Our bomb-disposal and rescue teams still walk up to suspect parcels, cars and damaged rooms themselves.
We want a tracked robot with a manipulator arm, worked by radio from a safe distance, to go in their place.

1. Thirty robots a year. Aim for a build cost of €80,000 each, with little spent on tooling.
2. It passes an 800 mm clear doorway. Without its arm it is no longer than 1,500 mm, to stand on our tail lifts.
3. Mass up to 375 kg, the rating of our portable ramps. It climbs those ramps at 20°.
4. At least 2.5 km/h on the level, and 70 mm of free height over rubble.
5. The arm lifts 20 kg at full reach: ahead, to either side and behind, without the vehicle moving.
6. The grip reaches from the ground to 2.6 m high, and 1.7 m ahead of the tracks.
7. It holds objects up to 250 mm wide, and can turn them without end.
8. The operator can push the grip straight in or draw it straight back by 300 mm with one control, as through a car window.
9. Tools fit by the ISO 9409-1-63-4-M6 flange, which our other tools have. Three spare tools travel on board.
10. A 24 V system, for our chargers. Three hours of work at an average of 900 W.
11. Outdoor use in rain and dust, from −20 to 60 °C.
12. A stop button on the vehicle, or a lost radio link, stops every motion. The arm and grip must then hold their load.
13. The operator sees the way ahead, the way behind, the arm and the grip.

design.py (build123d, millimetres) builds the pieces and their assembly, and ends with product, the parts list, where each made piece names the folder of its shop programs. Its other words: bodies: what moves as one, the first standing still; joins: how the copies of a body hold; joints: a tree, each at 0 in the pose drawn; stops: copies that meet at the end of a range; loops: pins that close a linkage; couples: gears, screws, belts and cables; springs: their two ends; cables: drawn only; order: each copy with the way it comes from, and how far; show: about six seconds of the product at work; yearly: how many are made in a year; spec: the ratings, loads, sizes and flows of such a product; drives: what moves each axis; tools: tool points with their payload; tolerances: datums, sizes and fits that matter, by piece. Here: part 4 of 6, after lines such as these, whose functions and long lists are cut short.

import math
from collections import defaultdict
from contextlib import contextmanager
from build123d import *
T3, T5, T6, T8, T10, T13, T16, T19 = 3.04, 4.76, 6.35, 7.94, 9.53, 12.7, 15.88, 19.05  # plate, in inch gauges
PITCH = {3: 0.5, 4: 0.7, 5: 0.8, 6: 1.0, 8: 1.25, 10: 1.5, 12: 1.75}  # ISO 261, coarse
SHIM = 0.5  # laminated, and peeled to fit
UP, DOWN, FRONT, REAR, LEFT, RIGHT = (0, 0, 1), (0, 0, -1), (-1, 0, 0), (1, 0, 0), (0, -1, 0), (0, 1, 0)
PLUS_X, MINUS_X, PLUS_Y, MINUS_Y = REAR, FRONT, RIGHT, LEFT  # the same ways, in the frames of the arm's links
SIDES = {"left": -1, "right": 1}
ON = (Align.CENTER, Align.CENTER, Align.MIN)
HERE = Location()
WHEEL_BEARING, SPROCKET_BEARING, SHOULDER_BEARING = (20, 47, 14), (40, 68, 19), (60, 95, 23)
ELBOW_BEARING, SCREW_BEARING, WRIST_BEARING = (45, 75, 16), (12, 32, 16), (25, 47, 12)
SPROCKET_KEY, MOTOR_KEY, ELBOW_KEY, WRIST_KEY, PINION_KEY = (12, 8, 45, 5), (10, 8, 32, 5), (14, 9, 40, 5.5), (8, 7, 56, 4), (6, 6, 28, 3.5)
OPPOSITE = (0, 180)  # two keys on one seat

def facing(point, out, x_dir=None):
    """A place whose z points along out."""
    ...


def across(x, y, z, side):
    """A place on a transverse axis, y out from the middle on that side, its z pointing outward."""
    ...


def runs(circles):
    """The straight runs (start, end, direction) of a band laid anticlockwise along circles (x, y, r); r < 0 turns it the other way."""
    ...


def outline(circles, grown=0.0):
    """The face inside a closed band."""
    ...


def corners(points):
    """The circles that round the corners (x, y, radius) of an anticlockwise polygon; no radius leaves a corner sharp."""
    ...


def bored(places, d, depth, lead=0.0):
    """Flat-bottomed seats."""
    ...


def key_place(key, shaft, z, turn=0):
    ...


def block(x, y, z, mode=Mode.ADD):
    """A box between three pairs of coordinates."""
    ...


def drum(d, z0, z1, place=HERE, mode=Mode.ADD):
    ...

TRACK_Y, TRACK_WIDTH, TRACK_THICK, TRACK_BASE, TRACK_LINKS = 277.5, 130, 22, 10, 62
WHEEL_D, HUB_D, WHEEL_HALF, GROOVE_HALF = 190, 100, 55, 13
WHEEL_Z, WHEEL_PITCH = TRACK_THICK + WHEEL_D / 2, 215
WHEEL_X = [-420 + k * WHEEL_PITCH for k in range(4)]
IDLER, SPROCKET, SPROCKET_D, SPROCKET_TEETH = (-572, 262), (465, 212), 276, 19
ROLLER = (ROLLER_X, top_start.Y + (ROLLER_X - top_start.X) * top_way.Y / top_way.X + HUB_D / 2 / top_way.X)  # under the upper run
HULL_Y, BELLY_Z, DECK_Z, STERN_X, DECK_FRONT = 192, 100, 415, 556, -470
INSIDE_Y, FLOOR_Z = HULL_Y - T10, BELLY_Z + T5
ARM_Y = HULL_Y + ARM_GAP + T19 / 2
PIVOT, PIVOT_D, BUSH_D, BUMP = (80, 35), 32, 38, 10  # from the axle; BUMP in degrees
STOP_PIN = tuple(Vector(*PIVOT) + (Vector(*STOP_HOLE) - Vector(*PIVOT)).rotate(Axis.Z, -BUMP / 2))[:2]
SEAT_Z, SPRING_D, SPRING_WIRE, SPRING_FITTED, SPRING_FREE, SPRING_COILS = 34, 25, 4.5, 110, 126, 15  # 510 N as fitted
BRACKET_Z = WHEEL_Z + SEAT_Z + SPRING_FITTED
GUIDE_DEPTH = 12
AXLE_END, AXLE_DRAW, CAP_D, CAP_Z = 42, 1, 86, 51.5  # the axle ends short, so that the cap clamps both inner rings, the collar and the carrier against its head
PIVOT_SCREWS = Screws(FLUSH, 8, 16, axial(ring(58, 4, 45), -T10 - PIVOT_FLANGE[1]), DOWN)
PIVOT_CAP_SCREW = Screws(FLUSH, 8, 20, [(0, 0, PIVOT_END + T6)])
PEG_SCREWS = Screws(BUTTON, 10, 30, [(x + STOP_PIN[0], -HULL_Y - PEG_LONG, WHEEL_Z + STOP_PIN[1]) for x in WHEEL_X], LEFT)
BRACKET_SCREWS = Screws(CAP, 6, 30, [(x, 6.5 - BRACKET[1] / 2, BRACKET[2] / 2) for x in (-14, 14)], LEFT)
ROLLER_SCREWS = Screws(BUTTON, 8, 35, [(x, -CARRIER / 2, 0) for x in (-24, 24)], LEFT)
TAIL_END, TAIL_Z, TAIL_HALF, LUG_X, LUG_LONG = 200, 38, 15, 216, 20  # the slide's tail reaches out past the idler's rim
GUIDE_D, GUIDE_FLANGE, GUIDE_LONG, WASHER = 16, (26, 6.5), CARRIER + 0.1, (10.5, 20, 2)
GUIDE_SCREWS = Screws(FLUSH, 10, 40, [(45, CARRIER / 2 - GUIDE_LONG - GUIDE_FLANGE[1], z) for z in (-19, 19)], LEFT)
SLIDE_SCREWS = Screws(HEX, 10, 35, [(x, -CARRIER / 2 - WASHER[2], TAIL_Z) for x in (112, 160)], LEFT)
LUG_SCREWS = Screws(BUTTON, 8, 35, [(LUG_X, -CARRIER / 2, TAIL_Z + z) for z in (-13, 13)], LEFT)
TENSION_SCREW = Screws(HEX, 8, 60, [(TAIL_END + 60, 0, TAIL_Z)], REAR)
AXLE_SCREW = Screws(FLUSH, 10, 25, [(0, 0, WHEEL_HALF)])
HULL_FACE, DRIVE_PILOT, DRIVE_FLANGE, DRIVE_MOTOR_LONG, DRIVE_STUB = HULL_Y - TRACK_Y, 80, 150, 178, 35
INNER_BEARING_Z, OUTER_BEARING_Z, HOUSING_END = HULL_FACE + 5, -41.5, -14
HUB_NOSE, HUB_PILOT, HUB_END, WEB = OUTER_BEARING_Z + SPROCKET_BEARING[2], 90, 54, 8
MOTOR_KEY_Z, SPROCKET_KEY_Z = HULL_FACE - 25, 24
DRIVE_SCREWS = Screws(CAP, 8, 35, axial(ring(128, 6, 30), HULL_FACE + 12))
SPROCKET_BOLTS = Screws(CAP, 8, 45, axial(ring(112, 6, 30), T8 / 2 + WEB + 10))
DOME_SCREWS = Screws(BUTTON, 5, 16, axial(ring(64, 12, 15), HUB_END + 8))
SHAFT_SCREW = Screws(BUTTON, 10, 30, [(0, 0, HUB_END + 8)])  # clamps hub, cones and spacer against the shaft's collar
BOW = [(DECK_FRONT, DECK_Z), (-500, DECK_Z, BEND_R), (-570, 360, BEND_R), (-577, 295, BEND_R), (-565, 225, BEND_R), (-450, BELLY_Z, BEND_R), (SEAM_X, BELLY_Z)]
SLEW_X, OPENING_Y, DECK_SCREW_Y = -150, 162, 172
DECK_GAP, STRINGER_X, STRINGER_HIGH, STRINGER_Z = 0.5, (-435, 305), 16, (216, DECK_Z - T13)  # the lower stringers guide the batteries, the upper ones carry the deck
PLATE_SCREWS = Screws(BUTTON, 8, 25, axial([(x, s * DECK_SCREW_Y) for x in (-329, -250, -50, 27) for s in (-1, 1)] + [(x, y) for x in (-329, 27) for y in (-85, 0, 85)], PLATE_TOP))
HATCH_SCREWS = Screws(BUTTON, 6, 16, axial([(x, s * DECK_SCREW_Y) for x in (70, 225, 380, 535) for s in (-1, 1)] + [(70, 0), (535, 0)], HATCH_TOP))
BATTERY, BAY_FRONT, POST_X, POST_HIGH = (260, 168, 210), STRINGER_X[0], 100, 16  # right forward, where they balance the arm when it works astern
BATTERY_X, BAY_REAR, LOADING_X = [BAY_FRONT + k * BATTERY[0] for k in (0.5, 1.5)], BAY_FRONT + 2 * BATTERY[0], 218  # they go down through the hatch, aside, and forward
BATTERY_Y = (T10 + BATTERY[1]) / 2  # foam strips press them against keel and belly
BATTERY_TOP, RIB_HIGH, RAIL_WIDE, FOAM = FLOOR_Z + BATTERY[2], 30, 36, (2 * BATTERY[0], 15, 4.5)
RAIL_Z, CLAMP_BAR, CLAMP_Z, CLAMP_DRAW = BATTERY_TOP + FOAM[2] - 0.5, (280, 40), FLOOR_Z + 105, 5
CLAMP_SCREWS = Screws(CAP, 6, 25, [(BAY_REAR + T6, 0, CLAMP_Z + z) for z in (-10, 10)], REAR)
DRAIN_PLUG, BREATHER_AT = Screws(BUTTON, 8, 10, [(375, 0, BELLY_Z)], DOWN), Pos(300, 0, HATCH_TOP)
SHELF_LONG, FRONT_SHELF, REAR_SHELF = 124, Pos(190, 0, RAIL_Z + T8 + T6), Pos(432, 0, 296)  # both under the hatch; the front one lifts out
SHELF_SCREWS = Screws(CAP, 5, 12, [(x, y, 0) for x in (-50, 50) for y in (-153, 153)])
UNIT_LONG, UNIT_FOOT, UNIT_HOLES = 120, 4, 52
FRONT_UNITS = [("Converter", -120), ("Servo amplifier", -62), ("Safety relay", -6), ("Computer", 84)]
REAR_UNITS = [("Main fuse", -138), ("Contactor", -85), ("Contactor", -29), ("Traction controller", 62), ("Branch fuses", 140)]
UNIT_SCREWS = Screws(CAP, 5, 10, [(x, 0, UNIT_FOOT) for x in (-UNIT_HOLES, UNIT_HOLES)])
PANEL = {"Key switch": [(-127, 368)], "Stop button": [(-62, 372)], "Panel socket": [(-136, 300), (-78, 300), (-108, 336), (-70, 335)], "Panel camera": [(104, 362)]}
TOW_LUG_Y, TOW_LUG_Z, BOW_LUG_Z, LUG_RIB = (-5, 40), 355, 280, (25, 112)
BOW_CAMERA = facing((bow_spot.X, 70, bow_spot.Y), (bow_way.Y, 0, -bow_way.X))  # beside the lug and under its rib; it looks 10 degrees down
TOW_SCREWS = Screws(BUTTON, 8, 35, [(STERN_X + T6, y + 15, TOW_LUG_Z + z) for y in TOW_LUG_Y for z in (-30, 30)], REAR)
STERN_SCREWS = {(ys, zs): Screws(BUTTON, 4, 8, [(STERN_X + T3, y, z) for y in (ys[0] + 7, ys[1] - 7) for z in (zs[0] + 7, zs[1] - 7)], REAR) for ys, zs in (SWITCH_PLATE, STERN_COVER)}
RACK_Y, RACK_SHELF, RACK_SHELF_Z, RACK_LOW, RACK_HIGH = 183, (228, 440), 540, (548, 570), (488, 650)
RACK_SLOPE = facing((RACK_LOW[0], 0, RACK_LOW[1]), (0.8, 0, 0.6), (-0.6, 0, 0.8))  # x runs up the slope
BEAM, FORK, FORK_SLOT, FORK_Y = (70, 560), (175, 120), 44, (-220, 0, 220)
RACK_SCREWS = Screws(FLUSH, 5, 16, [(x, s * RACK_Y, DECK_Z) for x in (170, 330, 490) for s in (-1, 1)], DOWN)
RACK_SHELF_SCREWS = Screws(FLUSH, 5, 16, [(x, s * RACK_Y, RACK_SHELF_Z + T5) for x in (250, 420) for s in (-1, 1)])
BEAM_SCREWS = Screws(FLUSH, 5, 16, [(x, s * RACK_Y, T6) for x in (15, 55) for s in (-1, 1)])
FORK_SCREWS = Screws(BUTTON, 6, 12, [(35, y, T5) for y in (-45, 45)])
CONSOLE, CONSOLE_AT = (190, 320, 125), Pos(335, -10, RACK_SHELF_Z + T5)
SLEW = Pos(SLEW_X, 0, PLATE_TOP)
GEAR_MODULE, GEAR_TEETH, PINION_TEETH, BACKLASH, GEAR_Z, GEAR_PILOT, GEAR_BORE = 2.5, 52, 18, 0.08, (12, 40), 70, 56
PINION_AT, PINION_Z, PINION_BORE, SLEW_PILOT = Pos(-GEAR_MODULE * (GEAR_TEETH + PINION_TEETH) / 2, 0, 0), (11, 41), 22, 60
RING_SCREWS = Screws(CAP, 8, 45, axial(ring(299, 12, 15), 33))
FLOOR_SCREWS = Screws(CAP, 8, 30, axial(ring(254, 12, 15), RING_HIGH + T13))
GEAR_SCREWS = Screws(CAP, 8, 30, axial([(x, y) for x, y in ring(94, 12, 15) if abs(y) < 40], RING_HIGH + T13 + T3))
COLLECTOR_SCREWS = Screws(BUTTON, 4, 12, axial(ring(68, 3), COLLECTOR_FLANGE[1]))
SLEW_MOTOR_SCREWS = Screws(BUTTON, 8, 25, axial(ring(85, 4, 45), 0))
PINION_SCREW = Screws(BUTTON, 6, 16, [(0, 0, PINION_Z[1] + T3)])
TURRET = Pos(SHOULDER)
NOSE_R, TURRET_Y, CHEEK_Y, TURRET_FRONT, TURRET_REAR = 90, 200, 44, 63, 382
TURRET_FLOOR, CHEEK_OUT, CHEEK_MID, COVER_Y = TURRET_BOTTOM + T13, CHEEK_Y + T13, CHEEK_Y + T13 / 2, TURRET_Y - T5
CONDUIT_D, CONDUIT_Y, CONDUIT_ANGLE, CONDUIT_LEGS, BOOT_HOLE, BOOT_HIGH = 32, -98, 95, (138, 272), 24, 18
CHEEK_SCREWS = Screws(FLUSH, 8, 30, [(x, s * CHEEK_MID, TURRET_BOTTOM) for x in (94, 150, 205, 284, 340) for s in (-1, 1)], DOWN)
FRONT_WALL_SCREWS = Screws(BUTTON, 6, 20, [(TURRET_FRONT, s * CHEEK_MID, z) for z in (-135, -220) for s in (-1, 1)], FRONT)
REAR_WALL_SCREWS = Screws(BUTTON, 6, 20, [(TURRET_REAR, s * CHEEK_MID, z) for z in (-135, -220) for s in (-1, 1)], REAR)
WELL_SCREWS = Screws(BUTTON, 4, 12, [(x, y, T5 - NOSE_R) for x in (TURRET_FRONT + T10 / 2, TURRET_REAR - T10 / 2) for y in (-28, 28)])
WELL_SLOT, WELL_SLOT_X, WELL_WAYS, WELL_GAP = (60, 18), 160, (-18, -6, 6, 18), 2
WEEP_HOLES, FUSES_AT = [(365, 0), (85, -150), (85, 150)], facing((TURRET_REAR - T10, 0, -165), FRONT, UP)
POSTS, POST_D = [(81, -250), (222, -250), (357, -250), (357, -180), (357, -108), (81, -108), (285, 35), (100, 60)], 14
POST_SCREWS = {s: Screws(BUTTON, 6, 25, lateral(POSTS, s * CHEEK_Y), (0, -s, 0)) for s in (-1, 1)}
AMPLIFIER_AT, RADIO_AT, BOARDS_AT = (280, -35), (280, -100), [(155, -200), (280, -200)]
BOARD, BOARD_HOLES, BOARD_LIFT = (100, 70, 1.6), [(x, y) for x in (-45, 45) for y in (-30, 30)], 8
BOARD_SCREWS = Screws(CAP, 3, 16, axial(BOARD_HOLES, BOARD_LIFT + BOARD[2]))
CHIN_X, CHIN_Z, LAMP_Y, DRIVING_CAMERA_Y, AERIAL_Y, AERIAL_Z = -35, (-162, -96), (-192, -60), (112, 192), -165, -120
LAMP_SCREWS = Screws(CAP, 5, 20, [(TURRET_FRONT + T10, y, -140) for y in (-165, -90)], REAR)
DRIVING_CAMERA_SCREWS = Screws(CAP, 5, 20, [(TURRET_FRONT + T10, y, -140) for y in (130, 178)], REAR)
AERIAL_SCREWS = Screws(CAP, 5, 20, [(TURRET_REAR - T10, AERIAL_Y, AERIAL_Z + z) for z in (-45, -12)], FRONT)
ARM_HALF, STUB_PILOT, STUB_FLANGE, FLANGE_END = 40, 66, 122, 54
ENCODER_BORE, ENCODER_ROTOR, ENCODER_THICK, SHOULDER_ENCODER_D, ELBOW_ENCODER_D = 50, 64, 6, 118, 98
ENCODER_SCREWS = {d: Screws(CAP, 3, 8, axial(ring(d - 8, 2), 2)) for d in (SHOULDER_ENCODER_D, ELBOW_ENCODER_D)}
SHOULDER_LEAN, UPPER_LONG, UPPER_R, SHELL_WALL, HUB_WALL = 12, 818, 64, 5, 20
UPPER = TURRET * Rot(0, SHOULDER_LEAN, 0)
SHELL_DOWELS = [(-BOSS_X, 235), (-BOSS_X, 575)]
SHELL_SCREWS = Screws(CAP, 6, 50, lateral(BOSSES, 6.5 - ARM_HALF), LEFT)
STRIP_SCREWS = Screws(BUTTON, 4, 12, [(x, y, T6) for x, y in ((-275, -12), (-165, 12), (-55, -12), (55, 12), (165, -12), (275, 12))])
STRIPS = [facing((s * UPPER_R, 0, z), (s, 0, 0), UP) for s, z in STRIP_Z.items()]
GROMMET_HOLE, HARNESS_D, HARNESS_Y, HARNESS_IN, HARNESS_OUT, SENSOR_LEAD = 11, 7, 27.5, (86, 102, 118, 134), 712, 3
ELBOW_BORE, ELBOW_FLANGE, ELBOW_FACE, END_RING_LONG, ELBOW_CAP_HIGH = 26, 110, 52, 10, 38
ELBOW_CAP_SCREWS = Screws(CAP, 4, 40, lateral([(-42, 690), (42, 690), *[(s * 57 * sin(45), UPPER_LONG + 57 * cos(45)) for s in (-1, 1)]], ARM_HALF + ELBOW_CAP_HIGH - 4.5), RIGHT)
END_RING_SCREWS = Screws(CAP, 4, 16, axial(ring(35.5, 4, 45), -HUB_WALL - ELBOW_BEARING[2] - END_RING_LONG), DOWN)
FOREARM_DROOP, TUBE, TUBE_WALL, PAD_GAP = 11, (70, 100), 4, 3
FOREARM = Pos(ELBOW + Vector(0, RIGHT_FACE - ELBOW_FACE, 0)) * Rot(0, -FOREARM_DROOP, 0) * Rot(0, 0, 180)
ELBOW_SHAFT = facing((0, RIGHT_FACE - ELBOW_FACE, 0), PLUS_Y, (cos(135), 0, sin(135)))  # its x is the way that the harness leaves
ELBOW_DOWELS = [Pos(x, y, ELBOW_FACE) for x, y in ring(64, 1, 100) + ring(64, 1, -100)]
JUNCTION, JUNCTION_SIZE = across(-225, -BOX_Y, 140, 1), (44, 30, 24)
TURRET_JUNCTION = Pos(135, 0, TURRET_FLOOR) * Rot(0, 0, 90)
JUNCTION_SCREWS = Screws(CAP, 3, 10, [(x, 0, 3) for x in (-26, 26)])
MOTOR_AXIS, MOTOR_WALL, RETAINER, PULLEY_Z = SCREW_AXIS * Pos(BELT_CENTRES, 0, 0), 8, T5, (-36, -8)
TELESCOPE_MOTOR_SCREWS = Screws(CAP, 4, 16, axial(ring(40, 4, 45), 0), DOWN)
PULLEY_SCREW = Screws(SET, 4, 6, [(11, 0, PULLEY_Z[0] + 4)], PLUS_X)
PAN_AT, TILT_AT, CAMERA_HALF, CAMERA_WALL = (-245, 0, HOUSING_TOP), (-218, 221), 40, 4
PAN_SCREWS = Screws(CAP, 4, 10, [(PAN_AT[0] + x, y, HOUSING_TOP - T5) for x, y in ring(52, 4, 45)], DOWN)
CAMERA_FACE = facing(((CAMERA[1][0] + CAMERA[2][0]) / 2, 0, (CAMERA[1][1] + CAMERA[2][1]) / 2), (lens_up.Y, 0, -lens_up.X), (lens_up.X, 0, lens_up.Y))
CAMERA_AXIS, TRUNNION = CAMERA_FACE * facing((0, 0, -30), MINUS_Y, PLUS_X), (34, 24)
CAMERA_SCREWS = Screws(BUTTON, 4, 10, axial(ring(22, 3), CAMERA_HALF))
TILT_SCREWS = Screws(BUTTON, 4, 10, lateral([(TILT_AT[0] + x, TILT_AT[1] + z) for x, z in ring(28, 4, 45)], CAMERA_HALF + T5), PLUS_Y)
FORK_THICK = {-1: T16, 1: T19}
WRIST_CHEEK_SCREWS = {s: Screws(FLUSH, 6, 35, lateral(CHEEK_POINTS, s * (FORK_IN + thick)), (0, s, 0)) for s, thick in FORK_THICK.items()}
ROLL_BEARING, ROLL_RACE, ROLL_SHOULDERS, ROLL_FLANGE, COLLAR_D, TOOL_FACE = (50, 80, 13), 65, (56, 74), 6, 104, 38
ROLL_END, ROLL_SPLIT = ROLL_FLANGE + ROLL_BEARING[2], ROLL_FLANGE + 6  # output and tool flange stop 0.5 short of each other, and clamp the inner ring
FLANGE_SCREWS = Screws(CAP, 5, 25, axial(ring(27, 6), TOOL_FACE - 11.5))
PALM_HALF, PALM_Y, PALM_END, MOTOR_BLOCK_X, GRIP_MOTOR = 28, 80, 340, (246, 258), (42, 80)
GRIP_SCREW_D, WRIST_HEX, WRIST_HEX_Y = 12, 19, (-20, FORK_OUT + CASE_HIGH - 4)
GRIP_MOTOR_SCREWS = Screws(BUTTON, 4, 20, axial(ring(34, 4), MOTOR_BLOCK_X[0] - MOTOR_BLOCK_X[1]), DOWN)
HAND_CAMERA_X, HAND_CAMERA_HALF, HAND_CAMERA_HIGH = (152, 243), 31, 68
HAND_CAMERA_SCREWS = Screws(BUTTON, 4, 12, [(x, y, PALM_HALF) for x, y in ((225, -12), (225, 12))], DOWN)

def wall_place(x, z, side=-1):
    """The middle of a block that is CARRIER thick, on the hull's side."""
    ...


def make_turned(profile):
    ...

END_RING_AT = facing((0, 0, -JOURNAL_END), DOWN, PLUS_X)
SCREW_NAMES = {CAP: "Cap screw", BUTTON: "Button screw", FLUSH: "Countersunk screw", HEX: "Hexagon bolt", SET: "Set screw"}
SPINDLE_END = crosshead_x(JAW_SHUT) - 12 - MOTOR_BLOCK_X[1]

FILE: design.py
def make_pan_body():
    tilt = Vector(*TILT_AT) - Vector(PAN_AT[0], PAN_AT[2])
    with BuildPart() as body:
        with BuildSketch(Plane.XZ):
            add(outline([(-48, 12.5, 5), (46, 12.5, 5), (tilt.X, tilt.Y, 27), (-44, 54, 9)]))
        extrude(amount=33, both=True)
        drum(24, 3.5, 8)
        drum(20.6, 22.5, 33, across(tilt.X, 0, tilt.Y, 1), Mode.SUBTRACT)
    return body.part


TILT_AXIS = across(TILT_AT[0], 0, TILT_AT[1], 1)


def make_tilt_flange():
    with BuildPart() as flange:
        drum(20, 23, 34)
        drum(40, 33.4, CAMERA_HALF)
        bored(TILT_SCREWS.seen_from(TILT_AXIS), 4, 13)
    return flange.part


def make_overview_camera():
    """A zoom block behind its window, with four lamps under it."""
    inside = CAMERA_HALF - CAMERA_WALL
    with BuildPart() as camera:
        block((-35.8, 35.8), (5 - inside, inside - 1), (-30, 1))
        block((-22, 30), (5 - inside, inside - 1), (-62, -30))
        bored([Pos(20, 0, 1)], 24, 4, 2)
        bored([Pos(x, y, 1) for x in (-24, -4) for y in (-16, 16)], 15, 3, 1.5)
        drum(TRUNNION[0] + 0.6, TRUNNION[1] - 0.5, inside, CAMERA_FACE.inverse() * CAMERA_AXIS, Mode.SUBTRACT)
    return camera.part


def make_camera_trunnion():
    with BuildPart() as trunnion:
        drum(*TRUNNION, CAMERA_HALF - CAMERA_WALL)
        CAMERA_SCREWS.tap()
    return trunnion.part


def make_gripper_camera():
    half, high = HAND_CAMERA_HALF, HAND_CAMERA_HIGH
    with BuildPart() as camera:
        with BuildSketch(Plane.YZ.offset(HAND_CAMERA_X[0])):
            Polygon((-half, 0), (half, 0), (half, high - 16), (half - 14, high), (14 - half, high), (-half, high - 16), align=None)
        extrude(amount=HAND_CAMERA_X[1] - HAND_CAMERA_X[0])
        bored([facing((HAND_CAMERA_X[1], 0, high - 28), PLUS_X)], 30, 4, 2)
        HAND_CAMERA_SCREWS.tap(Pos(0, 0, PALM_HALF + T5))
    return camera.part


def make_chin_unit(span, screws, lenses, d, knob=False):
    """A sealed case under one of the turret's noses; the knob aims the lamps."""
    with BuildPart() as case:
        block((CHIN_X, TURRET_FRONT), span, CHIN_Z)
        chamfer(case.edges().filter_by(Axis.X), 3)
        bored([facing((CHIN_X, y, sum(CHIN_Z) / 2), FRONT) for y in lenses], d, 5, 3)
        if knob:
            drum(38, 0, 10, facing((CHIN_X + 28, span[0], sum(CHIN_Z) / 2), LEFT))
        screws.tap()
    return case.part


def make_aerial():
    with BuildPart() as aerial:
        block((TURRET_REAR, TURRET_REAR + 28), (AERIAL_Y - 13, AERIAL_Y + 13), (AERIAL_Z - 55, AERIAL_Z))
        with Locations((TURRET_REAR + 16, AERIAL_Y, AERIAL_Z)):
            add(make_turned([(0, 0), (14, 0), (14, 22), (20, 22), (20, 290, -6), (0, 290)]))
        AERIAL_SCREWS.tap()
    return aerial.part


def make_conduit_boot():
    return make_turned([(12, -T3), (BOOT_HOLE, -T3), (BOOT_HOLE, 0), (CONDUIT_D + 10, 0), (CONDUIT_D + 6, BOOT_HIGH, 1), (CONDUIT_D + 1, BOOT_HIGH), (CONDUIT_D + 1, 4), (12, 4)])


def make_battery():
    with BuildPart() as battery:
        Box(*BATTERY, align=ON)
        fillet(battery.edges().filter_by(Axis.Z), 12)
        chamfer(battery.faces().sort_by(Axis.Z)[0].edges(), 8)
        for x in (-POST_X, POST_X):
            drum(18, BATTERY[2], BATTERY[2] + POST_HIGH, Pos(x, 0, 0))
    return battery.part


def make_strip(long, wide, thick):
    """Hangs under z = 0."""
    with BuildPart() as strip:
        block((0, long), (-wide / 2, wide / 2), (-thick, 0))
    return strip.part


def make_unit(wide, high):
    """An electric unit in a case with two feet."""
    with BuildPart() as unit:
        Box(UNIT_LONG, wide, UNIT_FOOT, align=ON)
        Box(2 * UNIT_HOLES - 16, wide, high, align=ON)
        UNIT_SCREWS.clear()
    return unit.part


def make_junction():
    with BuildPart() as terminals:
        Box(60, JUNCTION_SIZE[1], 3, align=ON)
        Box(*JUNCTION_SIZE, align=ON)
        JUNCTION_SCREWS.clear()
    return terminals.part


PANEL_THREAD, PANEL_DEEP = 22, 40
PANEL_HEADS = {"Key switch": [(34, 0), (34, 8, 2), (24, 8), (24, 22, 2), (0, 22)], "Stop button": [(30, 0), (30, 12), (40, 12), (40, 28, -7), (0, 28)],
               "Panel socket": [(32, 0), (32, 4), (27, 4), (27, 20, 2), (0, 20)], "Panel camera": [(34, 0), (34, 14, 2), (22, 14), (18, 10), (0, 10)], "Breather": [(30, 0), (30, 10, -4), (0, 10)]}


def make_panel_part(name):
    return make_turned([(0, -PANEL_DEEP), (PANEL_THREAD, -PANEL_DEEP), (PANEL_THREAD, 0), *PANEL_HEADS[name]])


def make_console():
    """The operator's radio console with its carrying yoke."""
    long, wide, high = CONSOLE
    with BuildPart() as console:
        Box(*CONSOLE, align=ON)
        fillet(console.edges().filter_by(Axis.Z), 18)
        chamfer(console.faces().sort_by(Axis.Z)[0].edges() + console.faces().sort_by(Axis.Z)[-1].edges(), 10)
        with BuildSketch(Plane.XY.offset(high / 2)):
            RectangleRounded(long + 8, wide + 8, 20)
        extrude(amount=4, both=True)
        block((-22, 22), (-wide / 2 - 9, wide / 2 + 9), (high / 2 - 30, high / 2 + 30))  # latches
        with BuildSketch(Plane.YZ.offset(long / 2 - 28)), Locations((45, high - 1)):
            Polygon((-62, 0), (62, 0), (62, 150), (85, 250), (45, 275), (0, 170), (-45, 275), (-85, 250), (-62, 150), align=None)
        extrude(amount=10)
    return console.part


def make_joystick():
    return make_turned([(0, 0), (66, 0), (66, 12), (50, 16), (50, 24), (34, 30), (16, 50), (12, 62), (22, 66), (22, 82, -6), (0, 82)])


# ================================================================ the pieces' list
AL, AL_SHEET, AL_STRONG, STEEL, SHAFT_STEEL = "aluminium 6061-T6", "aluminium 5052-H32", "aluminium 7075-T6", "structural steel S355", "alloy steel 42CrMo4"
BLUE, BLACK, GREY, OLIVE, BRONZED = "#1d2a94 paint", "#141416 paint", "#6c7480 paint", "#4a4842 paint", "#6e6054 anodised aluminium"
DUSTY, DARK = "#3b3836 rubber", "#26241f paint"
MADE = {
    (AL_SHEET, BLUE): ["Hull side", "Hull bow", "Hull stern", "Deck", "Battery rib", "Battery rail", "Keel", "Electronics shelf", "Stringer", "Lug rib", "Tow plate", "Tow lug", "Stern cover", "Hatch"],
    (AL_SHEET, BLACK): ["Switch plate", "Left hood", "Right hood", "Forearm band"],
    (AL_SHEET, GREY): ["Tool fork"],
    (AL, BLACK): ["Turret plate", "Magazine side", "Magazine shelf", "Magazine beam", "Turret floor", "Turret cheek", "Turret front wall", "Turret rear wall", "Well lid", "Turret cover", "Left shell", "Right shell", "Seam strip",
                  "Elbow cap", "Forearm right plate", "Forearm left plate", "Forearm top bar", "Forearm bottom bar", "Skid plate", "Camera housing", "Camera lid", "Camera arm", "Left wrist cheek", "Right wrist cheek", "Chain case"],
    (AL, DARK): ["Wheel hub", "Wheel cap", "Spring bracket", "Roller pad", "Tension lug", "Drive housing", "Sprocket wheel", "Accessory mount", "Mount boss", "Roll collar"],
    (AL, "#38383a paint"): ["Sprocket dome", "Wrist housing"],
    (AL, OLIVE): ["Gripper base", "Palm plate", "Grip motor block", "Wiper"],
    (AL, BRONZED): ["Inner tube"],
    (AL, "aluminium"): ["Battery clamp", "Control shelf", "Pivot cap", "Service cap", "Cover post", "Housing post", "Slip ring driver", "Shoulder barrel", "Bearing cover", "Screw bulkhead", "Bearing retainer", "Nut block"],
    (AL_STRONG, OLIVE): ["Idler slide", "Right idler slide", "Finger"],
    (STEEL, "blackened steel"): ["Swing arm", "Sprocket plate", "Axle collar", "Wheel spacer", "Cone spacer"],
    (STEEL, "zinc steel"): ["Pinion washer", "Pitch washer", "Inner link", "Outer link"],
    (SHAFT_STEEL, "blackened steel"): ["Wheel axle", "Pivot pin", "Stop peg", "Slide guide", "Sprocket shaft", "Sprocket hub", "Slew gear", "Slew pinion", "Shoulder drive stub", "Shoulder hollow stub", "Elbow quill", "Lower chain wheel", "Upper chain wheel",
                                       "Elbow shaft", "Elbow end ring", "Pitch shaft", "Wrist drive shaft"],
    ("stainless steel 303", "stainless steel"): ["Tool flange"],
    ("phosphor bronze", "bronze"): ["Arm bush", "Quill bush", "Crosshead", "Link sleeve"],
    ("acetal (POM)", "black plastic"): ["Guide pad", "Chain shoe"],
    ("TPU", DUSTY): ["Tyre"],
    ("rubber NBR", "black rubber"): ["End buffer", "Wiper lip", "Jaw pad"],
    ("spring steel", "blackened steel"): ["Suspension spring"],
    ("FR4", "green"): ["Joint driver board"],
}
PIECES = {name: {"folder": name.lower().replace(" ", "_"), "material": material, "finish": finish} for (material, finish), names in MADE.items() for name in names}


def bought(name, *pieces, finish="steel", material="steel", **more):
    """A bought part or unit; each of its pieces is (name, grams) or (name, grams, threads)."""
    for piece, grams, *threads in pieces:
        PIECES[piece] = {"bought": name, "finish": finish, "material": material, "grams": grams, **({"threads": threads[0]} if threads else {}), **more}


def thread(d, pitch, z0, z1, male=True):
    return [{"male": male, "d": d, "pitch": pitch, "from": [0, 0, z0], "to": [0, 0, z1]}]


CASE = dict(finish="#202124 paint", material="aluminium")
bought("rubber-padded link track 130 x 46.8, 62 links", ("Track", 15000), finish="#2b2927 rubber", material="rubber")
bought("servo motor with planetary gearhead, 24 V 1000 W 3000 rpm 50:1, 143 N m at the output, with holding brake and encoder", ("Track gearmotor", 10500, DRIVE_SCREWS.threads(12 + T10)), ("Track gearmotor output", 900), **CASE)
bought("servo motor with planetary and bevel gearhead, 24 V 200 W 3000 rpm 415:1, 175 N m at the output, with holding brake, slip clutch and multi-turn absolute output encoder", ("Slew gearmotor", 5200, SLEW_MOTOR_SCREWS.threads(T13)), ("Slew gearmotor shaft", 280, PINION_SCREW.threads(T3 + 0.3)), **CASE)
bought("servo motor with worm and planetary gearbox, 24 V 400 W 3000 rpm 2200:1, 1650 N m at the output, with holding brake, encoder and slip clutch set to 1600 N m", ("Shoulder gearmotor", 14000), ("Shoulder gearmotor output", 1400), **CASE)
bought("servo motor with worm and planetary gearbox, 24 V 250 W 3000 rpm 1800:1, 850 N m at the output, with holding brake, encoder and slip clutch set to 800 N m", ("Elbow gearmotor", 12500), ("Elbow gearmotor output", 1400), **CASE)
bought("servo motor with planetary gearhead, 24 V 80 W 3000 rpm 5:1 with holding brake and multi-turn absolute encoder", ("Telescope gearmotor", 880, TELESCOPE_MOTOR_SCREWS.threads(MOTOR_WALL)), ("Telescope gearmotor shaft", 60), **CASE)
bought("servo motor with planetary and bevel gearhead, 24 V 80 W 3000 rpm 900:1, 138 N m at the output, with holding brake, slip clutch and absolute output encoder", ("Wrist gearmotor", 2000, sum((WRIST_CHEEK_SCREWS[s].threads(thick + TUBE_WALL + SHIM) for s, thick in FORK_THICK.items()), [])), ("Wrist gearmotor output", 200), **CASE)
bought("hollow-shaft servo motor with planetary and strain wave gearhead, 24 V 60 W 3000 rpm 300:1, 41 N m at the output, with holding brake and absolute encoder", ("Roll gearmotor", 900), ("Roll gearmotor output", 260, FLANGE_SCREWS.threads(TOOL_FACE - 11.5 - ROLL_SPLIT)), **CASE)
bought("servo motor with gearhead, 24 V 50 W 3000 rpm 30:1 with thrust bearings, M12 spindle and multi-turn absolute encoder", ("Grip gearmotor", 560, GRIP_MOTOR_SCREWS.threads(MOTOR_BLOCK_X[1] - MOTOR_BLOCK_X[0])),
       ("Grip spindle", 80, thread(GRIP_SCREW_D, PITCH[GRIP_SCREW_D], -10, SPINDLE_END)), **CASE)
bought("pan-tilt head, a servo motor on each axis, 24 V 10 W 450:1 with encoders", ("Pan base", 90, PAN_SCREWS.threads(T5, Pos(PAN_AT))), ("Pan body", 750), ("Tilt flange", 50, TILT_SCREWS.threads(T5, TILT_AXIS)), **CASE)
bought("sealed four-point slewing bearing 232 x 320 x 52 with centring spigots", ("Slewing ring outer", 6200), ("Slewing ring inner", 5900, FLOOR_SCREWS.threads(T13)), finish="#1c1c1e paint")
bought("crossed roller bearing RB5013, sealed", ("Roll bearing outer", 160), ("Roll bearing inner", 110))
bought("double-row angular contact bearing 3005-2RS", ("Chain bearing outer", 65), ("Chain bearing inner", 45))
bought("needle roller bearing NKI 22/16", ("Needle bearing outer", 36), ("Needle bearing inner", 18))
bought("taper roller bearing 32008", ("Sprocket bearing outer", 160), ("Sprocket bearing inner", 110))
bought("taper roller bearing 32012", ("Shoulder bearing outer", 340), ("Shoulder bearing inner", 250))
bought("laminated shim ring 85 x 95 x 0.5, peeled to set the preload", ("Bearing shim", 5))
bought("ball bearing 6204-2RS C3", ("Wheel bearing outer", 72), ("Wheel bearing inner", 38))
bought("ball bearing 6005-2RS", ("Wrist bearing outer", 50), ("Wrist bearing inner", 30))
bought("ball bearing 6009-2RS", ("Elbow bearing outer", 160), ("Elbow bearing inner", 90))
bought("double-row angular contact bearing 3201-2RS", ("Screw bearing outer", 38), ("Screw bearing inner", 20))
bought("shaft seal 50 x 68 x 7 NBR", ("Sprocket seal", 18), finish="black rubber", material="rubber NBR")
bought("shaft seal 70 x 95 x 8 NBR", ("Shoulder seal", 35), finish="black rubber", material="rubber NBR")
bought("duplex roller chain 12B-2, 95 links, with M12 turnbuckle", ("Elbow chain", 4500), finish="blackened steel")
bought("duplex roller chain 08B-2, 28 links", ("Wrist chain", 480), finish="blackened steel")
bought("sprocket 08B-2, 12 teeth, hexagon bore 19", ("Wrist drive sprocket", 240))
bought("sprocket 08B-2, 16 teeth, hexagon bore 21", ("Wrist sprocket", 480))
bought("toothed pulley HTD 5M, 28 teeth", ("Pulley", 75, PULLEY_SCREW.threads(0)), finish="aluminium", material="aluminium")
bought("toothed belt HTD 280-5M-15", ("Timing belt", 16), finish="black rubber", material="rubber")
bought("rolled ball screw 16 x 4 with flange nut and stop collar, ends machined", ("Lead screw", 700, thread(10, PITCH[10], PULLEY_Z[0], PULLEY_Z[0] - 13)), ("Lead nut", 170))
bought("laminated shim ring 10.2 x 28 x 1, peeled to fit", ("Pad shim", 1))
bought("laminated aluminium shim 1 thick, punched, peeled to fit", ("Nut block shim", 1), material="aluminium")
bought("laminated aluminium shim 1 thick with shaft hole, peeled to fit", ("Wrist shim", 4), material="aluminium")
bought("absolute ring encoder 50 x 118", ("Shoulder encoder stator", 60), ("Shoulder encoder rotor", 45), finish="black plastic", material="aluminium")
bought("absolute ring encoder 50 x 98", ("Elbow encoder stator", 45), ("Elbow encoder rotor", 45), finish="black plastic", material="aluminium")
bought("sealed slip ring, 2 ways of 63 A, 4 of 5 A, CAN and Ethernet", ("Turret slip ring", 420), ("Turret slip ring rotor", 200), finish="aluminium", material="aluminium")
bought("capsule slip ring, 12 ways of 5 A", ("Slip ring", 25), ("Slip ring rotor", 8), finish="black plastic", material="ABS")
bought("sealed lead gel battery 12 V 85 Ah", ("Battery", 24000), finish="grey plastic", material="PP")
bought("self-adhesive cellular rubber strip 15 wide, with a slip film", ("Foam strip", 12), finish="black rubber", material="rubber EPDM")
UNITS = {  # name: what it is, width, height, grams
    "Main fuse": ("fuse block: 250 A for the drives, 20 A for the charger, 10 A for the controls", 40, 36, 180), "Branch fuses": ("fuse block: 63 A for the turret, 20 A for the slew drive", 24, 40, 140),
    "Turret fuses": ("fuse block: two of 30 A for the amplifiers, four of 10 A for the boards", 56, 36, 200),
    "Contactor": ("contactor 24 V 250 A with coil diode", 50, 60, 600), "Traction controller": ("two-channel motor controller 24 V 2 x 120 A with brake outputs, CAN", 110, 45, 900),
    "Converter": ("isolated converter 24 V to 12 V 8 A and 5 V 5 A", 48, 36, 300), "Servo amplifier": ("servo amplifier 24 V 25 A, 50 A peak, with brake output, CAN", 50, 40, 300),
    "Safety relay": ("safety relay 24 V with link watchdog", 44, 50, 200), "Computer": ("vehicle computer 12 V 25 W with CAN, Ethernet, tilt sensor and a 12 V 3 A lamp output", 110, 55, 900), "Radio": ("radio modem and video transmitter 12 V 10 W", 50, 34, 280),
    "Video encoder": ("four-input video encoder 12 V 6 W", 50, 34, 260)}
for unit, (what, _, _, unit_grams) in UNITS.items():
    bought(what, (unit, unit_grams), finish="grey paint", material="aluminium")
for part, what, colour in (("Key switch", "key switch 24 V 16 A for the controls", "grey plastic"), ("Stop button", "emergency stop button, two break contacts", "red plastic"),
                           ("Panel socket", "sealed socket with cap, for charger or data", "steel"), ("Panel camera", "panel camera 12 V", "black plastic"),
                           ("Breather", "membrane vent for battery boxes", "black plastic")):
    bought(what, (part, 70, thread(PANEL_THREAD, 1, 0, -PANEL_DEEP)), finish=colour, material="PA6")
bought("panel nut M22 x 1", ("Panel nut", 9, thread(PANEL_THREAD, 1, 0, 5, False)), finish="black plastic", material="PA6")
bought("terminal block with keyed plugs, 32 ways", ("Junction block", 60), finish="green plastic", material="PA6")
bought("sealed zoom camera 12 V with four LED lamps, on a servo motor 24 V 3 W 3000 rpm 300:1 with encoder", ("Overview camera", 520), ("Camera trunnion", 50, CAMERA_SCREWS.threads(CAMERA_WALL)), finish="#56606a paint", material="aluminium")
bought("sealed camera 12 V with lamp", ("Gripper camera", 380, HAND_CAMERA_SCREWS.threads(T5, Pos(0, 0, PALM_HALF + T5))), finish="#3c3e42 paint", material="aluminium")
bought("sealed driving camera 12 V", ("Driving camera", 520, DRIVING_CAMERA_SCREWS.threads(T10)), **CASE)
bought("twin LED driving lamp 12 V 20 W", ("Driving lamp", 700, LAMP_SCREWS.threads(T10)), **CASE)
bought("rod aerial on its bracket", ("Aerial", 160, AERIAL_SCREWS.threads(T10)), finish="#b9b5a6 plastic", material="PVC")
bought("rubber boot for conduit 32", ("Conduit boot", 15), finish="black rubber", material="rubber EPDM")
bought("rubber grommet for an 11 hole", ("Harness grommet", 1), finish="black rubber", material="rubber EPDM")
bought("rubber grommet for an 11 hole and a 3 lead", ("Sensor grommet", 1), finish="black rubber", material="rubber EPDM")
bought("rubber grommet for a 26 hole", ("Elbow grommet", 2), finish="black rubber", material="rubber EPDM")
bought("split cable entry seal IP65 for a 60 x 18 slot, four ways", ("Well grommet", 10), finish="black rubber", material="rubber EPDM")
bought("split membrane grommet IP65 for a 56 x 26 slot, three ways", ("Forearm grommet", 15), finish="black rubber", material="rubber EPDM")
bought("rubber sealing plug for a 13 hole and a 6 lead", ("Slip ring lead seal", 2), finish="black rubber", material="rubber EPDM")
bought("rubber sealing plug for an 11 hole and a 6 lead", ("Roll lead seal", 1), finish="black rubber", material="rubber EPDM")
bought("ring brush 15 x 12 with nylon bristles inward", ("Lead brush", 2), finish="black plastic", material="PA6")
bought("self-adhesive cellular rubber sealing strip", ("Well seal", 2), finish="black rubber", material="rubber EPDM")
bought("spacer sleeve 3.2 x 6 x 8", ("Board spacer", 1), finish="white plastic", material="PA6")
bought("radio control console", ("Console", 2600), finish="#f0a800 plastic", material="PC", prop=True)
bought("radio control console", ("Joystick", 60), finish="black rubber", material="rubber", prop=True)
KEYS = {f"Key {key[0]}x{key[1]}x{key[2]}": key for key in (SPROCKET_KEY, MOTOR_KEY, ELBOW_KEY, WRIST_KEY, PINION_KEY)}
for key_name, key in KEYS.items():
    bought("parallel key DIN 6885 A " + key_name[4:], (key_name, round(math.prod(key[:3]) * 0.0074)))
PIECES.update({"Washer M10": {"bought": "ISO7089 M10"}, "Nut M8": {"bought": "ISO4032 M8"}, "Lock nut M8": {"bought": "ISO7040 M8"}, "Lock nut M10": {"bought": "ISO7040 M10"}})
PIECES["Crosshead"]["threads"] = [{"male": False, "d": GRIP_SCREW_D, "pitch": PITCH[GRIP_SCREW_D], "from": [-10, 0, 0], "to": [10, 0, 0]}]

# ================================================================ how it goes together: each copy with its body, its joins and its step
PLACES, BODIES, JOINS, STEPS = defaultdict(list), defaultdict(list), [], [[]]
JOINTS, COUPLES, LOOPS, STOPS, SPRINGS, DRIVES = [], [], [], [], [], []
FLIP = Rot(180, 0, 0)


def along(frame, way):
    """A direction or move of that frame, in the product's."""
    return (frame * Pos(way)).position - frame.position


def at(frame, point=(0, 0, 0)):
    return (frame * Pos(point)).position


def copy(piece, body, place):
    PLACES[piece].append(place)
    BODIES[body].append(f"{piece}-{len(PLACES[piece])}")
    return BODIES[body][-1]


def put(names, way=None, travel=0, **more):
    STEPS[-1].append({"put": list(names), **({"from": way, "travel": travel} if way else {}), **more})


def fit(piece, body, place, way=None, travel=0, **joins):
    """One copy that comes from that way; joins such as weld=[...] or press=[...] name what it is joined to."""
    name = copy(piece, body, place)
    put([name], way, travel, **({"path": joins.pop("path")} if "path" in joins else {}))
    JOINS.extend([name, other, kind] for kind, others in joins.items() for other in others)
    return name


def fit_unit(parts, place, way=None, travel=0, **more):
    """The (piece, body) parts of one bought unit, which go in together."""
    names = [copy(piece, body, place) for piece, body in parts]
    put(names, way, travel, **more)
    return names


def fit_bearing(name, place, way, travel, housing, shaft):
    """housing and shaft: the body of each ring, and the copy that it is pressed into or onto, if that is there yet."""
    names = fit_unit([(f"{name} outer", housing[0]), (f"{name} inner", shaft[0])], place, way, travel)
    JOINS.extend([ring_name, seat[1], "press"] for ring_name, seat in zip(names, (housing, shaft)) if seat[1])
    return names


def fit_dowel(d, length, body, place, way, *seats, travel=None):
    PIECES[f"Dowel {d}x{length}"] = {"bought": f"ISO2338 {d}x{length}"}
    return fit(f"Dowel {d}x{length}", body, place, along(place, way), travel or length + 5, press=seats)


def fit_key(key, body, shaft_place, shaft_d, z, shaft, turn=0, **more):
    place = shaft_place * key_place(key, shaft_d, z, turn)
    return fit(f"Key {key[0]}x{key[1]}x{key[2]}", body, place, None if more else along(place, UP), key[1] + 2, press=[shaft], **more)


def screw(screws, body, frame=HERE, onward=()):
    """Drives a set of screws in, one step for each direction; onward: the rest of their way out of a closed room."""
    piece = f"{SCREW_NAMES[screws.standard]} M{screws.m}x{screws.length} with thread lock"
    PIECES[piece] = {"bought": f"{screws.standard} M{screws.m}x{screws.length}"}
    ways = defaultdict(list)
    for place in screws.places:
        ways[tuple(round(v, 6) for v in along(frame * place, UP))].append(copy(piece, body, frame * place))
    for way, names in ways.items():
        if onward:
            put(names, path=[Vector(way) * (screws.length + 2), *onward])
        else:
            put(names, way, screws.length + 2)


@contextmanager
def group(name, way, travel=0, **more):
    """What is fitted inside is built aside, and then comes from that way."""
    STEPS.append([])
    yield
    steps = STEPS.pop()
    STEPS[-1].append({"group": name, "steps": steps})
    put(["@" + name], way, travel, **more)


def joint(name, on, moves, frame, axis=UP, kind="hinge", **more):
    JOINTS.append({"name": name, "type": kind, "on": on, "moves": moves, "at": frame.position, "axis": along(frame, axis), **more})


def drive(name, by, rated, peak, speed, brake=True, **more):
    DRIVES.append({"joint": name, "by": by, "rated": rated, "peak": peak, "speed": speed, "brake": brake, **more})


def weld_hull():
    left = fit("Hull side", "hull", HERE)
    bow = fit("Hull bow", "hull", HERE, RIGHT, 400, weld=[left])
    stern = fit("Hull stern", "hull", HERE, REAR, 200, weld=[left, bow])
    start, _, way = runs(corners(BOW))[3]
    spot, out, down = start + way * ((BOW_LUG_Z - start.Y) / way.Y), Vector(way.Y, 0, -way.X), Vector(way.X, 0, way.Y)
    fit("Tow lug", "hull", facing((spot.X, 0, spot.Y), down, out), FRONT, 30, weld=[bow])
    fit("Battery rib", "hull", facing(Vector(spot.X, 0, spot.Y) - out * T5, -out, down), REAR, 30, weld=[bow, left])
    right = fit("Hull side", "hull", Pos(0, INSIDE_Y + HULL_Y, 0), RIGHT, 40, weld=[bow, stern])
    fit("Battery rib", "hull", Pos(BAY_FRONT - T10 / 2, 0, FLOOR_Z), UP, 320, weld=[bow])
    fit("Keel", "hull", HERE, UP, 320, weld=[bow])
    fit("Electronics shelf", "hull", REAR_SHELF, UP, 300, weld=[left, right])
    bearers = [fit("Lug rib", "hull", Pos(0, place.position.Y, 0), UP, 130, weld=[stern]) for place in TOW_SCREWS.places[::2]]
    for side, plate in ((-1, left), (1, right)):
        fit("Battery rail", "hull", Pos(0, 0, RAIL_Z + T8 / 2) * (HERE if side > 0 else FLIP), (0, -side, 0), 40, weld=[plate])
        stringers = [fit("Stringer", "hull", Pos(0, side * (INSIDE_Y - T6 / 2), z), (0, -side, 0), 40, weld=[plate]) for z in STRINGER_Z]
        bearers.append(stringers[-1])
    fit("Deck", "hull", HERE, UP, 30, weld=bearers)
    screw(DRAIN_PLUG, "hull")
    with group("tow hitch", REAR, 20):
        hitch = fit("Tow plate", "hull", HERE)
        for y in TOW_LUG_Y:
            fit("Tow lug", "hull", Pos(STERN_X + T6, y, TOW_LUG_Z), REAR, 30, weld=[hitch])
    screw(TOW_SCREWS, "hull")


def fit_final_drive(name, side):
    """Returns the sprocket's inner wheel, on which the track lies."""
    axis, out, body = across(SPROCKET[0], TRACK_Y, SPROCKET[1], side), (0, side, 0), f"{name} sprocket"
    motor = fit_unit([("Track gearmotor", "hull"), ("Track gearmotor output", body)], axis, path=[(0, -side * 8, 0), (-116, 0, 0), (0, -side * 4, 0), (-84, 0, 0), (0, -side * 77, 0), (0, 0, 300)])
    with group(f"{name} final drive", out, 60):
        shaft = fit("Sprocket shaft", body, axis)
        inner = fit_bearing("Sprocket bearing", axis * Pos(0, 0, INNER_BEARING_Z), out, 150, ("hull", None), (body, shaft))
        fit("Cone spacer", body, axis, out, 130)
        housing = fit("Drive housing", "hull", axis, out, 160, press=inner[:1])
        fit_bearing("Sprocket bearing", axis * Pos(0, 0, OUTER_BEARING_Z), out, 110, ("hull", housing), (body, shaft))
        fit("Sprocket seal", "hull", axis * Pos(0, 0, HUB_NOSE + 1), out, 90, press=[housing])
        fit_key(MOTOR_KEY, body, axis, DRIVE_STUB, MOTOR_KEY_Z, shaft)
        fit_key(SPROCKET_KEY, body, axis, SPROCKET_BEARING[0], SPROCKET_KEY_Z, shaft)
    screw(DRIVE_SCREWS, "hull", axis)
    with group(f"{name} sprocket wheel", out, 130):
        fit("Sprocket hub", body, axis)
        fit("Sprocket wheel", body, axis, (0, -side, 0), 90)
        fit("Sprocket plate", body, axis, (0, -side, 0), 40)
        wheel = fit("Sprocket wheel", body, axis * FLIP, (0, -side, 0), 40)
        screw(SPROCKET_BOLTS, body, axis)
        put([copy("Lock nut M8", body, axis * Pos(p.position.X, p.position.Y, -T8 / 2 - WEB) * FLIP) for p in SPROCKET_BOLTS.places], (0, -side, 0), 50)
    fit("Sprocket dome", body, axis, out, 30)
    screw(DOME_SCREWS, body, axis)
    screw(SHAFT_SCREW, body, axis)
    joint(f"{name} track", "hull", body, axis, (0, 0, -side))
    drive(f"{name} track", motor, 140, 280, 345)
    return wheel


def fit_wheel(name, carrier, axis, tyres=True):
    """Returns the copy that runs on the track."""
    out = along(axis, UP)
    fit("Axle collar", carrier, axis, out, 110)
    with group(name, out, 120):
        tread = hub = fit("Wheel hub", name, axis)
        fit_bearing("Wheel bearing", axis * Pos(0, 0, -WHEEL_HALF), -out, 20, (name, hub), (carrier, None))
        fit("Wheel spacer", carrier, axis, out, 100)
        fit_bearing("Wheel bearing", axis * Pos(0, 0, AXLE_END - WHEEL_BEARING[2]), out, 35, (name, hub), (carrier, None))
        for z, way in ((-WHEEL_HALF, -out), (GROOVE_HALF, out))[:2 * tyres]:
            tread = fit("Tyre", name, axis * Pos(0, 0, z), way, 50, glue=[hub])  # polyurethane adhesive on a primed seat
    fit("Wheel cap", carrier, axis, out, 20)
    screw(AXLE_SCREW, carrier, axis)
    joint(name, carrier, name, axis)
    return tread


def fit_running_gear(name, side):
    out, treads = (0, side, 0), {}
    sprocket = fit_final_drive(name, side)
    carriers, pegs = {}, [copy("Stop peg", "hull", across(x + STOP_PIN[0], HULL_Y, WHEEL_Z + STOP_PIN[1], side)) for x in WHEEL_X]
    put(pegs, out, 20)
    screw(PEG_SCREWS.on(side), "hull")
    for k, (x, stop) in enumerate(zip(WHEEL_X, pegs), 1):
        body, axis, centre = f"{name} swing arm {k}", across(x, TRACK_Y, WHEEL_Z, side), Pos(x, side * ARM_Y, WHEEL_Z)
        pivot, seat, upper_seat = across(x + PIVOT[0], HULL_Y, WHEEL_Z + PIVOT[1], side), centre * Pos(0, 0, SEAT_Z), Pos(x, side * ARM_Y, BRACKET_Z) * Rot(0, 0, 90 + 90 * side)
        opening_x = SLEW_X if pivot.position.X < 0 else LOADING_X
        fit("Pivot pin", "hull", pivot, path=[(0, -side * 90, 0), (opening_x - pivot.position.X, 0, 0), (0, 0, 320)])
        screw(PIVOT_SCREWS, "hull", pivot, onward=[(opening_x - pivot.position.X, -side * 50, 0), (0, 0, 320)])
        with group(body, out, 40):
            arm = fit("Swing arm", body, centre)
            fit("Arm bush", body, pivot, (0, -side, 0), 30, press=[arm])
            fit("Wheel axle", body, axis, (0, -side, 0), 130, press=[arm])
            fit_dowel(10, 30, body, seat * Pos(0, 0, -GUIDE_DEPTH), UP, arm)
        fit("Pivot cap", "hull", pivot, out, 10)
        screw(PIVOT_CAP_SCREW, "hull", pivot)
        spring = fit("Suspension spring", "hull", seat, path=[(0, 0, 20), (0, side * 40, 0)])
        with group(f"{name} spring bracket {k}", None, path=[(0, 0, 19), (0, side * 40, 0)]):
            bracket = fit("Spring bracket", "hull", upper_seat)
            fit_dowel(10, 30, "hull", upper_seat * Pos(0, 0, GUIDE_DEPTH) * FLIP, UP, bracket)
        screw(BRACKET_SCREWS, "hull", upper_seat)
        joint(body, "hull", body, pivot, (0, 0, side), range=[0, BUMP])
        STOPS.extend({"joint": body, "at": end, "between": [arm, stop]} for end in (0, BUMP))
        SPRINGS.append({"copy": spring, "from": [body, seat.position], "to": ["hull", upper_seat.position]})
        carriers[f"{name} road wheel {k}"] = (body, axis, True)
    idler_at, roller_at = wall_place(*IDLER, side), wall_place(*ROLLER, side) * Rot(0, 0, 90 + 90 * side)
    slide = "Idler slide" if side < 0 else "Right idler slide"
    for wheel, piece, place in ((f"{name} idler", slide, idler_at), (f"{name} return roller", "Roller pad", roller_at)):
        axis = across(place.position.X, TRACK_Y, place.position.Z, side)
        with group(f"{wheel} carrier", out, 30):
            carrier = fit(piece, "hull", place)
            fit("Wheel axle", "hull", axis, (0, -side, 0), 130, press=[carrier])
        carriers[wheel] = ("hull", axis, piece == slide)
    screw(ROLLER_SCREWS, "hull", roller_at)
    for piece, screws, under in (("Slide guide", GUIDE_SCREWS.on(side), GUIDE_LONG + GUIDE_FLANGE[1]), ("Washer M10", SLIDE_SCREWS.on(side), WASHER[2])):
        put([copy(piece, "hull", idler_at * place * Pos(0, 0, -under)) for place in screws.places], out, 30)
        screw(screws, "hull", idler_at)
    with group(f"{name} track tensioner", out, 30):
        fit("Tension lug", "hull", idler_at)
        fit("Nut M8", "hull", idler_at * facing((LUG_X + LUG_LONG / 2, 0, TAIL_Z), REAR), REAR, 10)
        screw(TENSION_SCREW, "hull", idler_at)
    screw(LUG_SCREWS.on(side), "hull", idler_at)
    for wheel, mounting in carriers.items():
        treads[wheel] = fit_wheel(wheel, *mounting)
    track = copy("Track", "hull", Pos(0, side * TRACK_Y, 0))
    put([track], in_place="wound")
    COUPLES.extend({"follows": wheel, "drive": f"{name} track", "between": [tread, sprocket], "belt": track} for wheel, tread in treads.items())


def stern_face(y, z):
    """Where a switch or socket seats: on the stern, or on one of its plates."""
    return STERN_X + T3 * any(ys[0] < y < ys[1] and zs[0] < z < zs[1] for ys, zs in STERN_SCREWS)


def fit_hull_electrics():
    """Hatch, turret plate and covers are bedded on sealant, which is undrawn"""
    for piece, screws in zip(("Switch plate", "Stern cover"), STERN_SCREWS.values()):
        fit(piece, "hull", HERE, REAR, 10)
        screw(screws, "hull")
    for part, holes in PANEL.items():
        for y, z in holes:
            fit(part, "hull", facing((stern_face(y, z), y, z), REAR), REAR, PANEL_DEEP + 5)
            fit("Panel nut", "hull", facing((STERN_X - T5, y, z), FRONT), path=[(-PANEL_DEEP - 10, 0, 0), (0, 0, 140)])
    fit("Panel camera", "hull", BOW_CAMERA, along(BOW_CAMERA, UP), PANEL_DEEP + 5)
    fit("Panel nut", "hull", BOW_CAMERA * Pos(0, 0, -T5) * FLIP, path=[along(BOW_CAMERA, (0, 0, -PANEL_DEEP - 10)), (250, 0, 0), (0, 0, 250)])  # out by the turret's opening
    for side, rail, stringer in ((-1, "Battery rail-1", "Stringer-1"), (1, "Battery rail-2", "Stringer-3")):
        for carrier, place in ((rail, Pos(BAY_FRONT, side * (INSIDE_Y - RAIL_WIDE + FOAM[1] / 2), RAIL_Z)),
                               (stringer, facing((BAY_FRONT, side * (INSIDE_Y - T6), STRINGER_Z[0] - STRINGER_HIGH / 2), (0, side, 0), REAR))):
            foam = copy("Foam strip", "hull", place)
            put([foam], in_place="threaded")  # off the roll, through the hatch
            JOINS.append([foam, carrier, "glue"])
        for x in BATTERY_X:
            fit("Battery", "hull", Pos(x, side * BATTERY_Y, FLOOR_Z), path=[(LOADING_X - x, 0, 0), (0, -side * BATTERY_Y, 0), (0, 0, 320)])
    fit("Battery clamp", "hull", HERE, path=[(40, 0, 0), (0, 0, 240)])
    screw(CLAMP_SCREWS, "hull", onward=[(0, 0, 240)])
    fit("Control shelf", "hull", FRONT_SHELF, UP, 100)
    screw(SHELF_SCREWS, "hull", FRONT_SHELF)
    for shelf, units in ((FRONT_SHELF, FRONT_UNITS), (REAR_SHELF, REAR_UNITS)):
        for unit, y in units:
            fit(unit, "hull", shelf * Pos(0, y, 0), UP, 130)
            screw(UNIT_SCREWS, "hull", shelf * Pos(0, y, 0))

def fit_magazine():
    with group("hatch", UP, 40):
        fit("Hatch", "hull", HERE)
        for side in (-1, 1):
            fit("Magazine side", "hull", Pos(0, side * RACK_Y, 0), UP, 20)
        screw(RACK_SCREWS, "hull")
        fit("Breather", "hull", BREATHER_AT, UP, PANEL_DEEP + 5)
        fit("Panel nut", "hull", BREATHER_AT * Pos(0, 0, -T5) * FLIP, DOWN, PANEL_DEEP)
    screw(HATCH_SCREWS, "hull")
    shelf = fit("Magazine shelf", "hull", HERE, UP, 150)
    screw(RACK_SHELF_SCREWS, "hull")
    fit("Magazine beam", "hull", RACK_SLOPE, along(RACK_SLOPE, UP), 20)
    screw(BEAM_SCREWS, "hull", RACK_SLOPE)
    for y in FORK_Y:
        fit("Tool fork", "hull", RACK_SLOPE * Pos(0, y, T6), along(RACK_SLOPE, UP), 20)
        screw(FORK_SCREWS, "hull", RACK_SLOPE * Pos(0, y, T6))
    console = [copy("Console", "hull", CONSOLE_AT), *[copy("Joystick", "hull", CONSOLE_AT * Pos(-40, y, CONSOLE[2])) for y in (-105, 105)]]
    put(console, UP, 200)
    JOINS.append([console[0], shelf, "rests"])  # the operator takes it off before the arm lies back


def fit_turret():
    pinion_axis = SLEW * PINION_AT * Rot(0, 0, 180 / PINION_TEETH)
    with group("turret plate", None, path=[(0, 0, 2), (135, 0, 0), (0, 0, 120)]):
        fit("Turret plate", "hull", SLEW)
        motor = [copy("Slew gearmotor", "hull", SLEW * PINION_AT), copy("Slew gearmotor shaft", "slew pinion", pinion_axis)]
        put(motor, DOWN, 70)
        screw(SLEW_MOTOR_SCREWS, "hull", SLEW * PINION_AT)
        for turn in OPPOSITE:
            fit_key(PINION_KEY, "slew pinion", pinion_axis, PINION_BORE, sum(PINION_Z) / 2, motor[1], turn)
        pinion = fit("Slew pinion", "slew pinion", pinion_axis, UP, 40)
        fit("Pinion washer", "slew pinion", pinion_axis * Pos(0, 0, PINION_Z[1]), UP, 10)
        screw(PINION_SCREW, "slew pinion", pinion_axis)
        fit_unit([("Turret slip ring", "hull"), ("Turret slip ring rotor", "turret")], SLEW, UP, 20)
        screw(COLLECTOR_SCREWS, "hull", SLEW)
        fit_unit([("Slewing ring outer", "hull"), ("Slewing ring inner", "turret")], SLEW, UP, 60)
        screw(RING_SCREWS, "hull", SLEW)
    screw(PLATE_SCREWS, "hull")
    with group("turret frame", UP, 100):
        fit("Turret floor", "turret", TURRET)
        for name, side in SIDES.items():
            with group(f"{name} cheek", UP, 20):
                fit("Turret cheek", "turret", TURRET * Pos(0, min(side, 0) * (CHEEK_Y + CHEEK_OUT), 0))
                put([copy("Cover post", "turret", TURRET * across(x, CHEEK_OUT, z, side)) for x, z in POSTS], (0, side, 0), 20)
                screw(POST_SCREWS[side], "turret", TURRET)
        screw(CHEEK_SCREWS, "turret", TURRET)
        gear = fit("Slew gear", "turret", SLEW, DOWN, 20)
        fit("Slip ring driver", "turret", SLEW, path=[(0, 0, 3), (240, 0, 0)])
        screw(GEAR_SCREWS, "turret", SLEW)
    screw(FLOOR_SCREWS, "turret", SLEW)
    fit("Junction block", "turret", TURRET * TURRET_JUNCTION, UP, 380)
    screw(JUNCTION_SCREWS, "turret", TURRET * TURRET_JUNCTION)
    with group("front wall", FRONT, 160):
        fit("Turret front wall", "turret", TURRET)
        for unit, screws in (("Driving lamp", LAMP_SCREWS), ("Driving camera", DRIVING_CAMERA_SCREWS)):
            fit(unit, "turret", TURRET, FRONT, 20)
            screw(screws, "turret", TURRET)
    screw(FRONT_WALL_SCREWS, "turret", TURRET)
    with group("rear wall", REAR, 60):
        fit("Turret rear wall", "turret", TURRET)
        fit("Aerial", "turret", TURRET, REAR, 20)
        screw(AERIAL_SCREWS, "turret", TURRET)
        fit("Turret fuses", "turret", TURRET * FUSES_AT, FRONT, 20)
        screw(UNIT_SCREWS, "turret", TURRET * FUSES_AT)
    screw(REAR_WALL_SCREWS, "turret", TURRET)
    with group("well lid", REAR, 340):
        lid = fit("Well lid", "turret", TURRET)
        for side in (-1, 1):
            fit("Well seal", "turret", TURRET * facing((TURRET_FRONT, side * (CHEEK_Y - WELL_GAP), T5 / 2 - NOSE_R), (0, -side, 0), REAR), (0, side, 0), 10, glue=[lid])
    screw(WELL_SCREWS, "turret", TURRET)
    fit("Well grommet", "turret", TURRET * Pos(WELL_SLOT_X, 0, T5 - NOSE_R), UP, 10, glue=[lid])  # grommets and boots snap in by a lip, which is undrawn
    for side in (-1, 1):
        for unit, (x, z) in (("Servo amplifier", AMPLIFIER_AT), ("Radio" if side < 0 else "Video encoder", RADIO_AT)):
            fit(unit, "turret", TURRET * across(x, CHEEK_OUT, z, side), (0, side, 0), 160)
            screw(UNIT_SCREWS, "turret", TURRET * across(x, CHEEK_OUT, z, side))
        for x, z in BOARDS_AT:
            place = TURRET * across(x, CHEEK_OUT, z, side) * Rot(0, 0, 90 + 90 * side)
            put([copy("Board spacer", "turret", place * Pos(*hole, 0)) for hole in BOARD_HOLES], (0, side, 0), 160)
            fit("Joint driver board", "turret", place * Pos(0, 0, BOARD_LIFT), (0, side, 0), 160)
            screw(BOARD_SCREWS, "turret", place)
    joint("turret", "hull", "turret", SLEW, range=[-205, 205])
    joint("slew pinion", "hull", "slew pinion", pinion_axis)
    COUPLES.append({"follows": "slew pinion", "drive": "turret", "ratio": -GEAR_TEETH / PINION_TEETH, "between": [pinion, gear]})
    drive("turret", motor, 500, 600, 15)


def fit_upper_arm():
    shoulder, elbow = UPPER * across(0, 0, 0, -1), FOREARM * ELBOW_SHAFT
    ends = ((0, "elbow drive"), (UPPER_LONG, "forearm"))
    with group("upper arm", along(UPPER, UP), 200):
        left = fit("Left shell", "upper arm", UPPER)
        inner_rings = [fit_bearing("Elbow bearing", UPPER * across(0, HUB_WALL, z, -1), RIGHT, 50, ("upper arm", left), (body, None))[1] for z, body in ends]
        for x, z in SHELL_DOWELS:
            fit_dowel(8, 24, "upper arm", UPPER * across(x, -12, z, 1), UP, left)
        shaft = fit("Elbow shaft", "forearm", elbow, LEFT, 90, press=inner_rings[1:])
        for dowel in ELBOW_DOWELS:
            fit_dowel(8, 18, "forearm", elbow * dowel * Pos(0, 0, -10), UP, shaft)
        for turn in OPPOSITE:
            fit_key(ELBOW_KEY, "forearm", elbow, ELBOW_BEARING[0], 0, shaft, turn, path=[along(elbow * Rot(0, 0, turn), (8, 0, 0)), (0, 60, 0)])
        upper_wheel = fit("Upper chain wheel", "forearm", elbow, RIGHT, 70)
        lower_wheel = fit("Lower chain wheel", "elbow drive", shoulder, RIGHT, 50, press=inner_rings[:1])
        chain = copy("Elbow chain", "upper arm", UPPER * facing((0, 0, 0), LEFT, UP))
        put([chain], in_place="wound")
        with group("right shell", RIGHT, 50):
            right = fit("Right shell", "upper arm", UPPER)
            for (z, body), journal in zip(ends, (lower_wheel, shaft)):
                fit_bearing("Elbow bearing", UPPER * across(0, HUB_WALL, z, 1), LEFT, 50, ("upper arm", right), (body, journal))
        screw(SHELL_SCREWS, "upper arm", UPPER)
        end_ring = fit("Elbow end ring", "forearm", elbow * END_RING_AT, RIGHT, 20)
        screw(END_RING_SCREWS, "forearm", elbow)
        fit("Elbow grommet", "forearm", elbow * END_RING_AT * Pos(0, 0, END_RING_LONG), RIGHT, 20, glue=[end_ring])
        for z in HARNESS_IN:
            fit("Sensor grommet" if z == HARNESS_IN[-1] else "Harness grommet", "upper arm", UPPER * facing((UPPER_R, HARNESS_Y, z), REAR), along(UPPER, REAR), 10, glue=[right])
        encoder = UPPER * across(0, ARM_HALF, UPPER_LONG, 1)
        JOINS.append([fit_unit([("Elbow encoder stator", "upper arm"), ("Elbow encoder rotor", "forearm")], encoder, RIGHT, 20)[1], end_ring, "glue"])
        screw(ENCODER_SCREWS[ELBOW_ENCODER_D], "upper arm", encoder)
        fit("Elbow cap", "upper arm", UPPER, RIGHT, 20)
        screw(ELBOW_CAP_SCREWS, "upper arm", UPPER)
        for strip in STRIPS:
            fit("Seam strip", "upper arm", UPPER * strip, along(UPPER * strip, UP), 10)
            screw(STRIP_SCREWS, "upper arm", UPPER * strip)
    joint("shoulder", "turret", "upper arm", TURRET, RIGHT, range=[-144 - SHOULDER_LEAN, 85 - SHOULDER_LEAN])
    off_square = SHOULDER_LEAN + FOREARM_DROOP
    joint("elbow", "upper arm", "forearm", UPPER * Pos(0, 0, UPPER_LONG), RIGHT, range=[off_square - 110, off_square + 110])
    joint("elbow drive", "upper arm", "elbow drive", UPPER, RIGHT)
    COUPLES.append({"follows": "elbow drive", "drive": "elbow", "between": [lower_wheel, upper_wheel], "belt": chain})
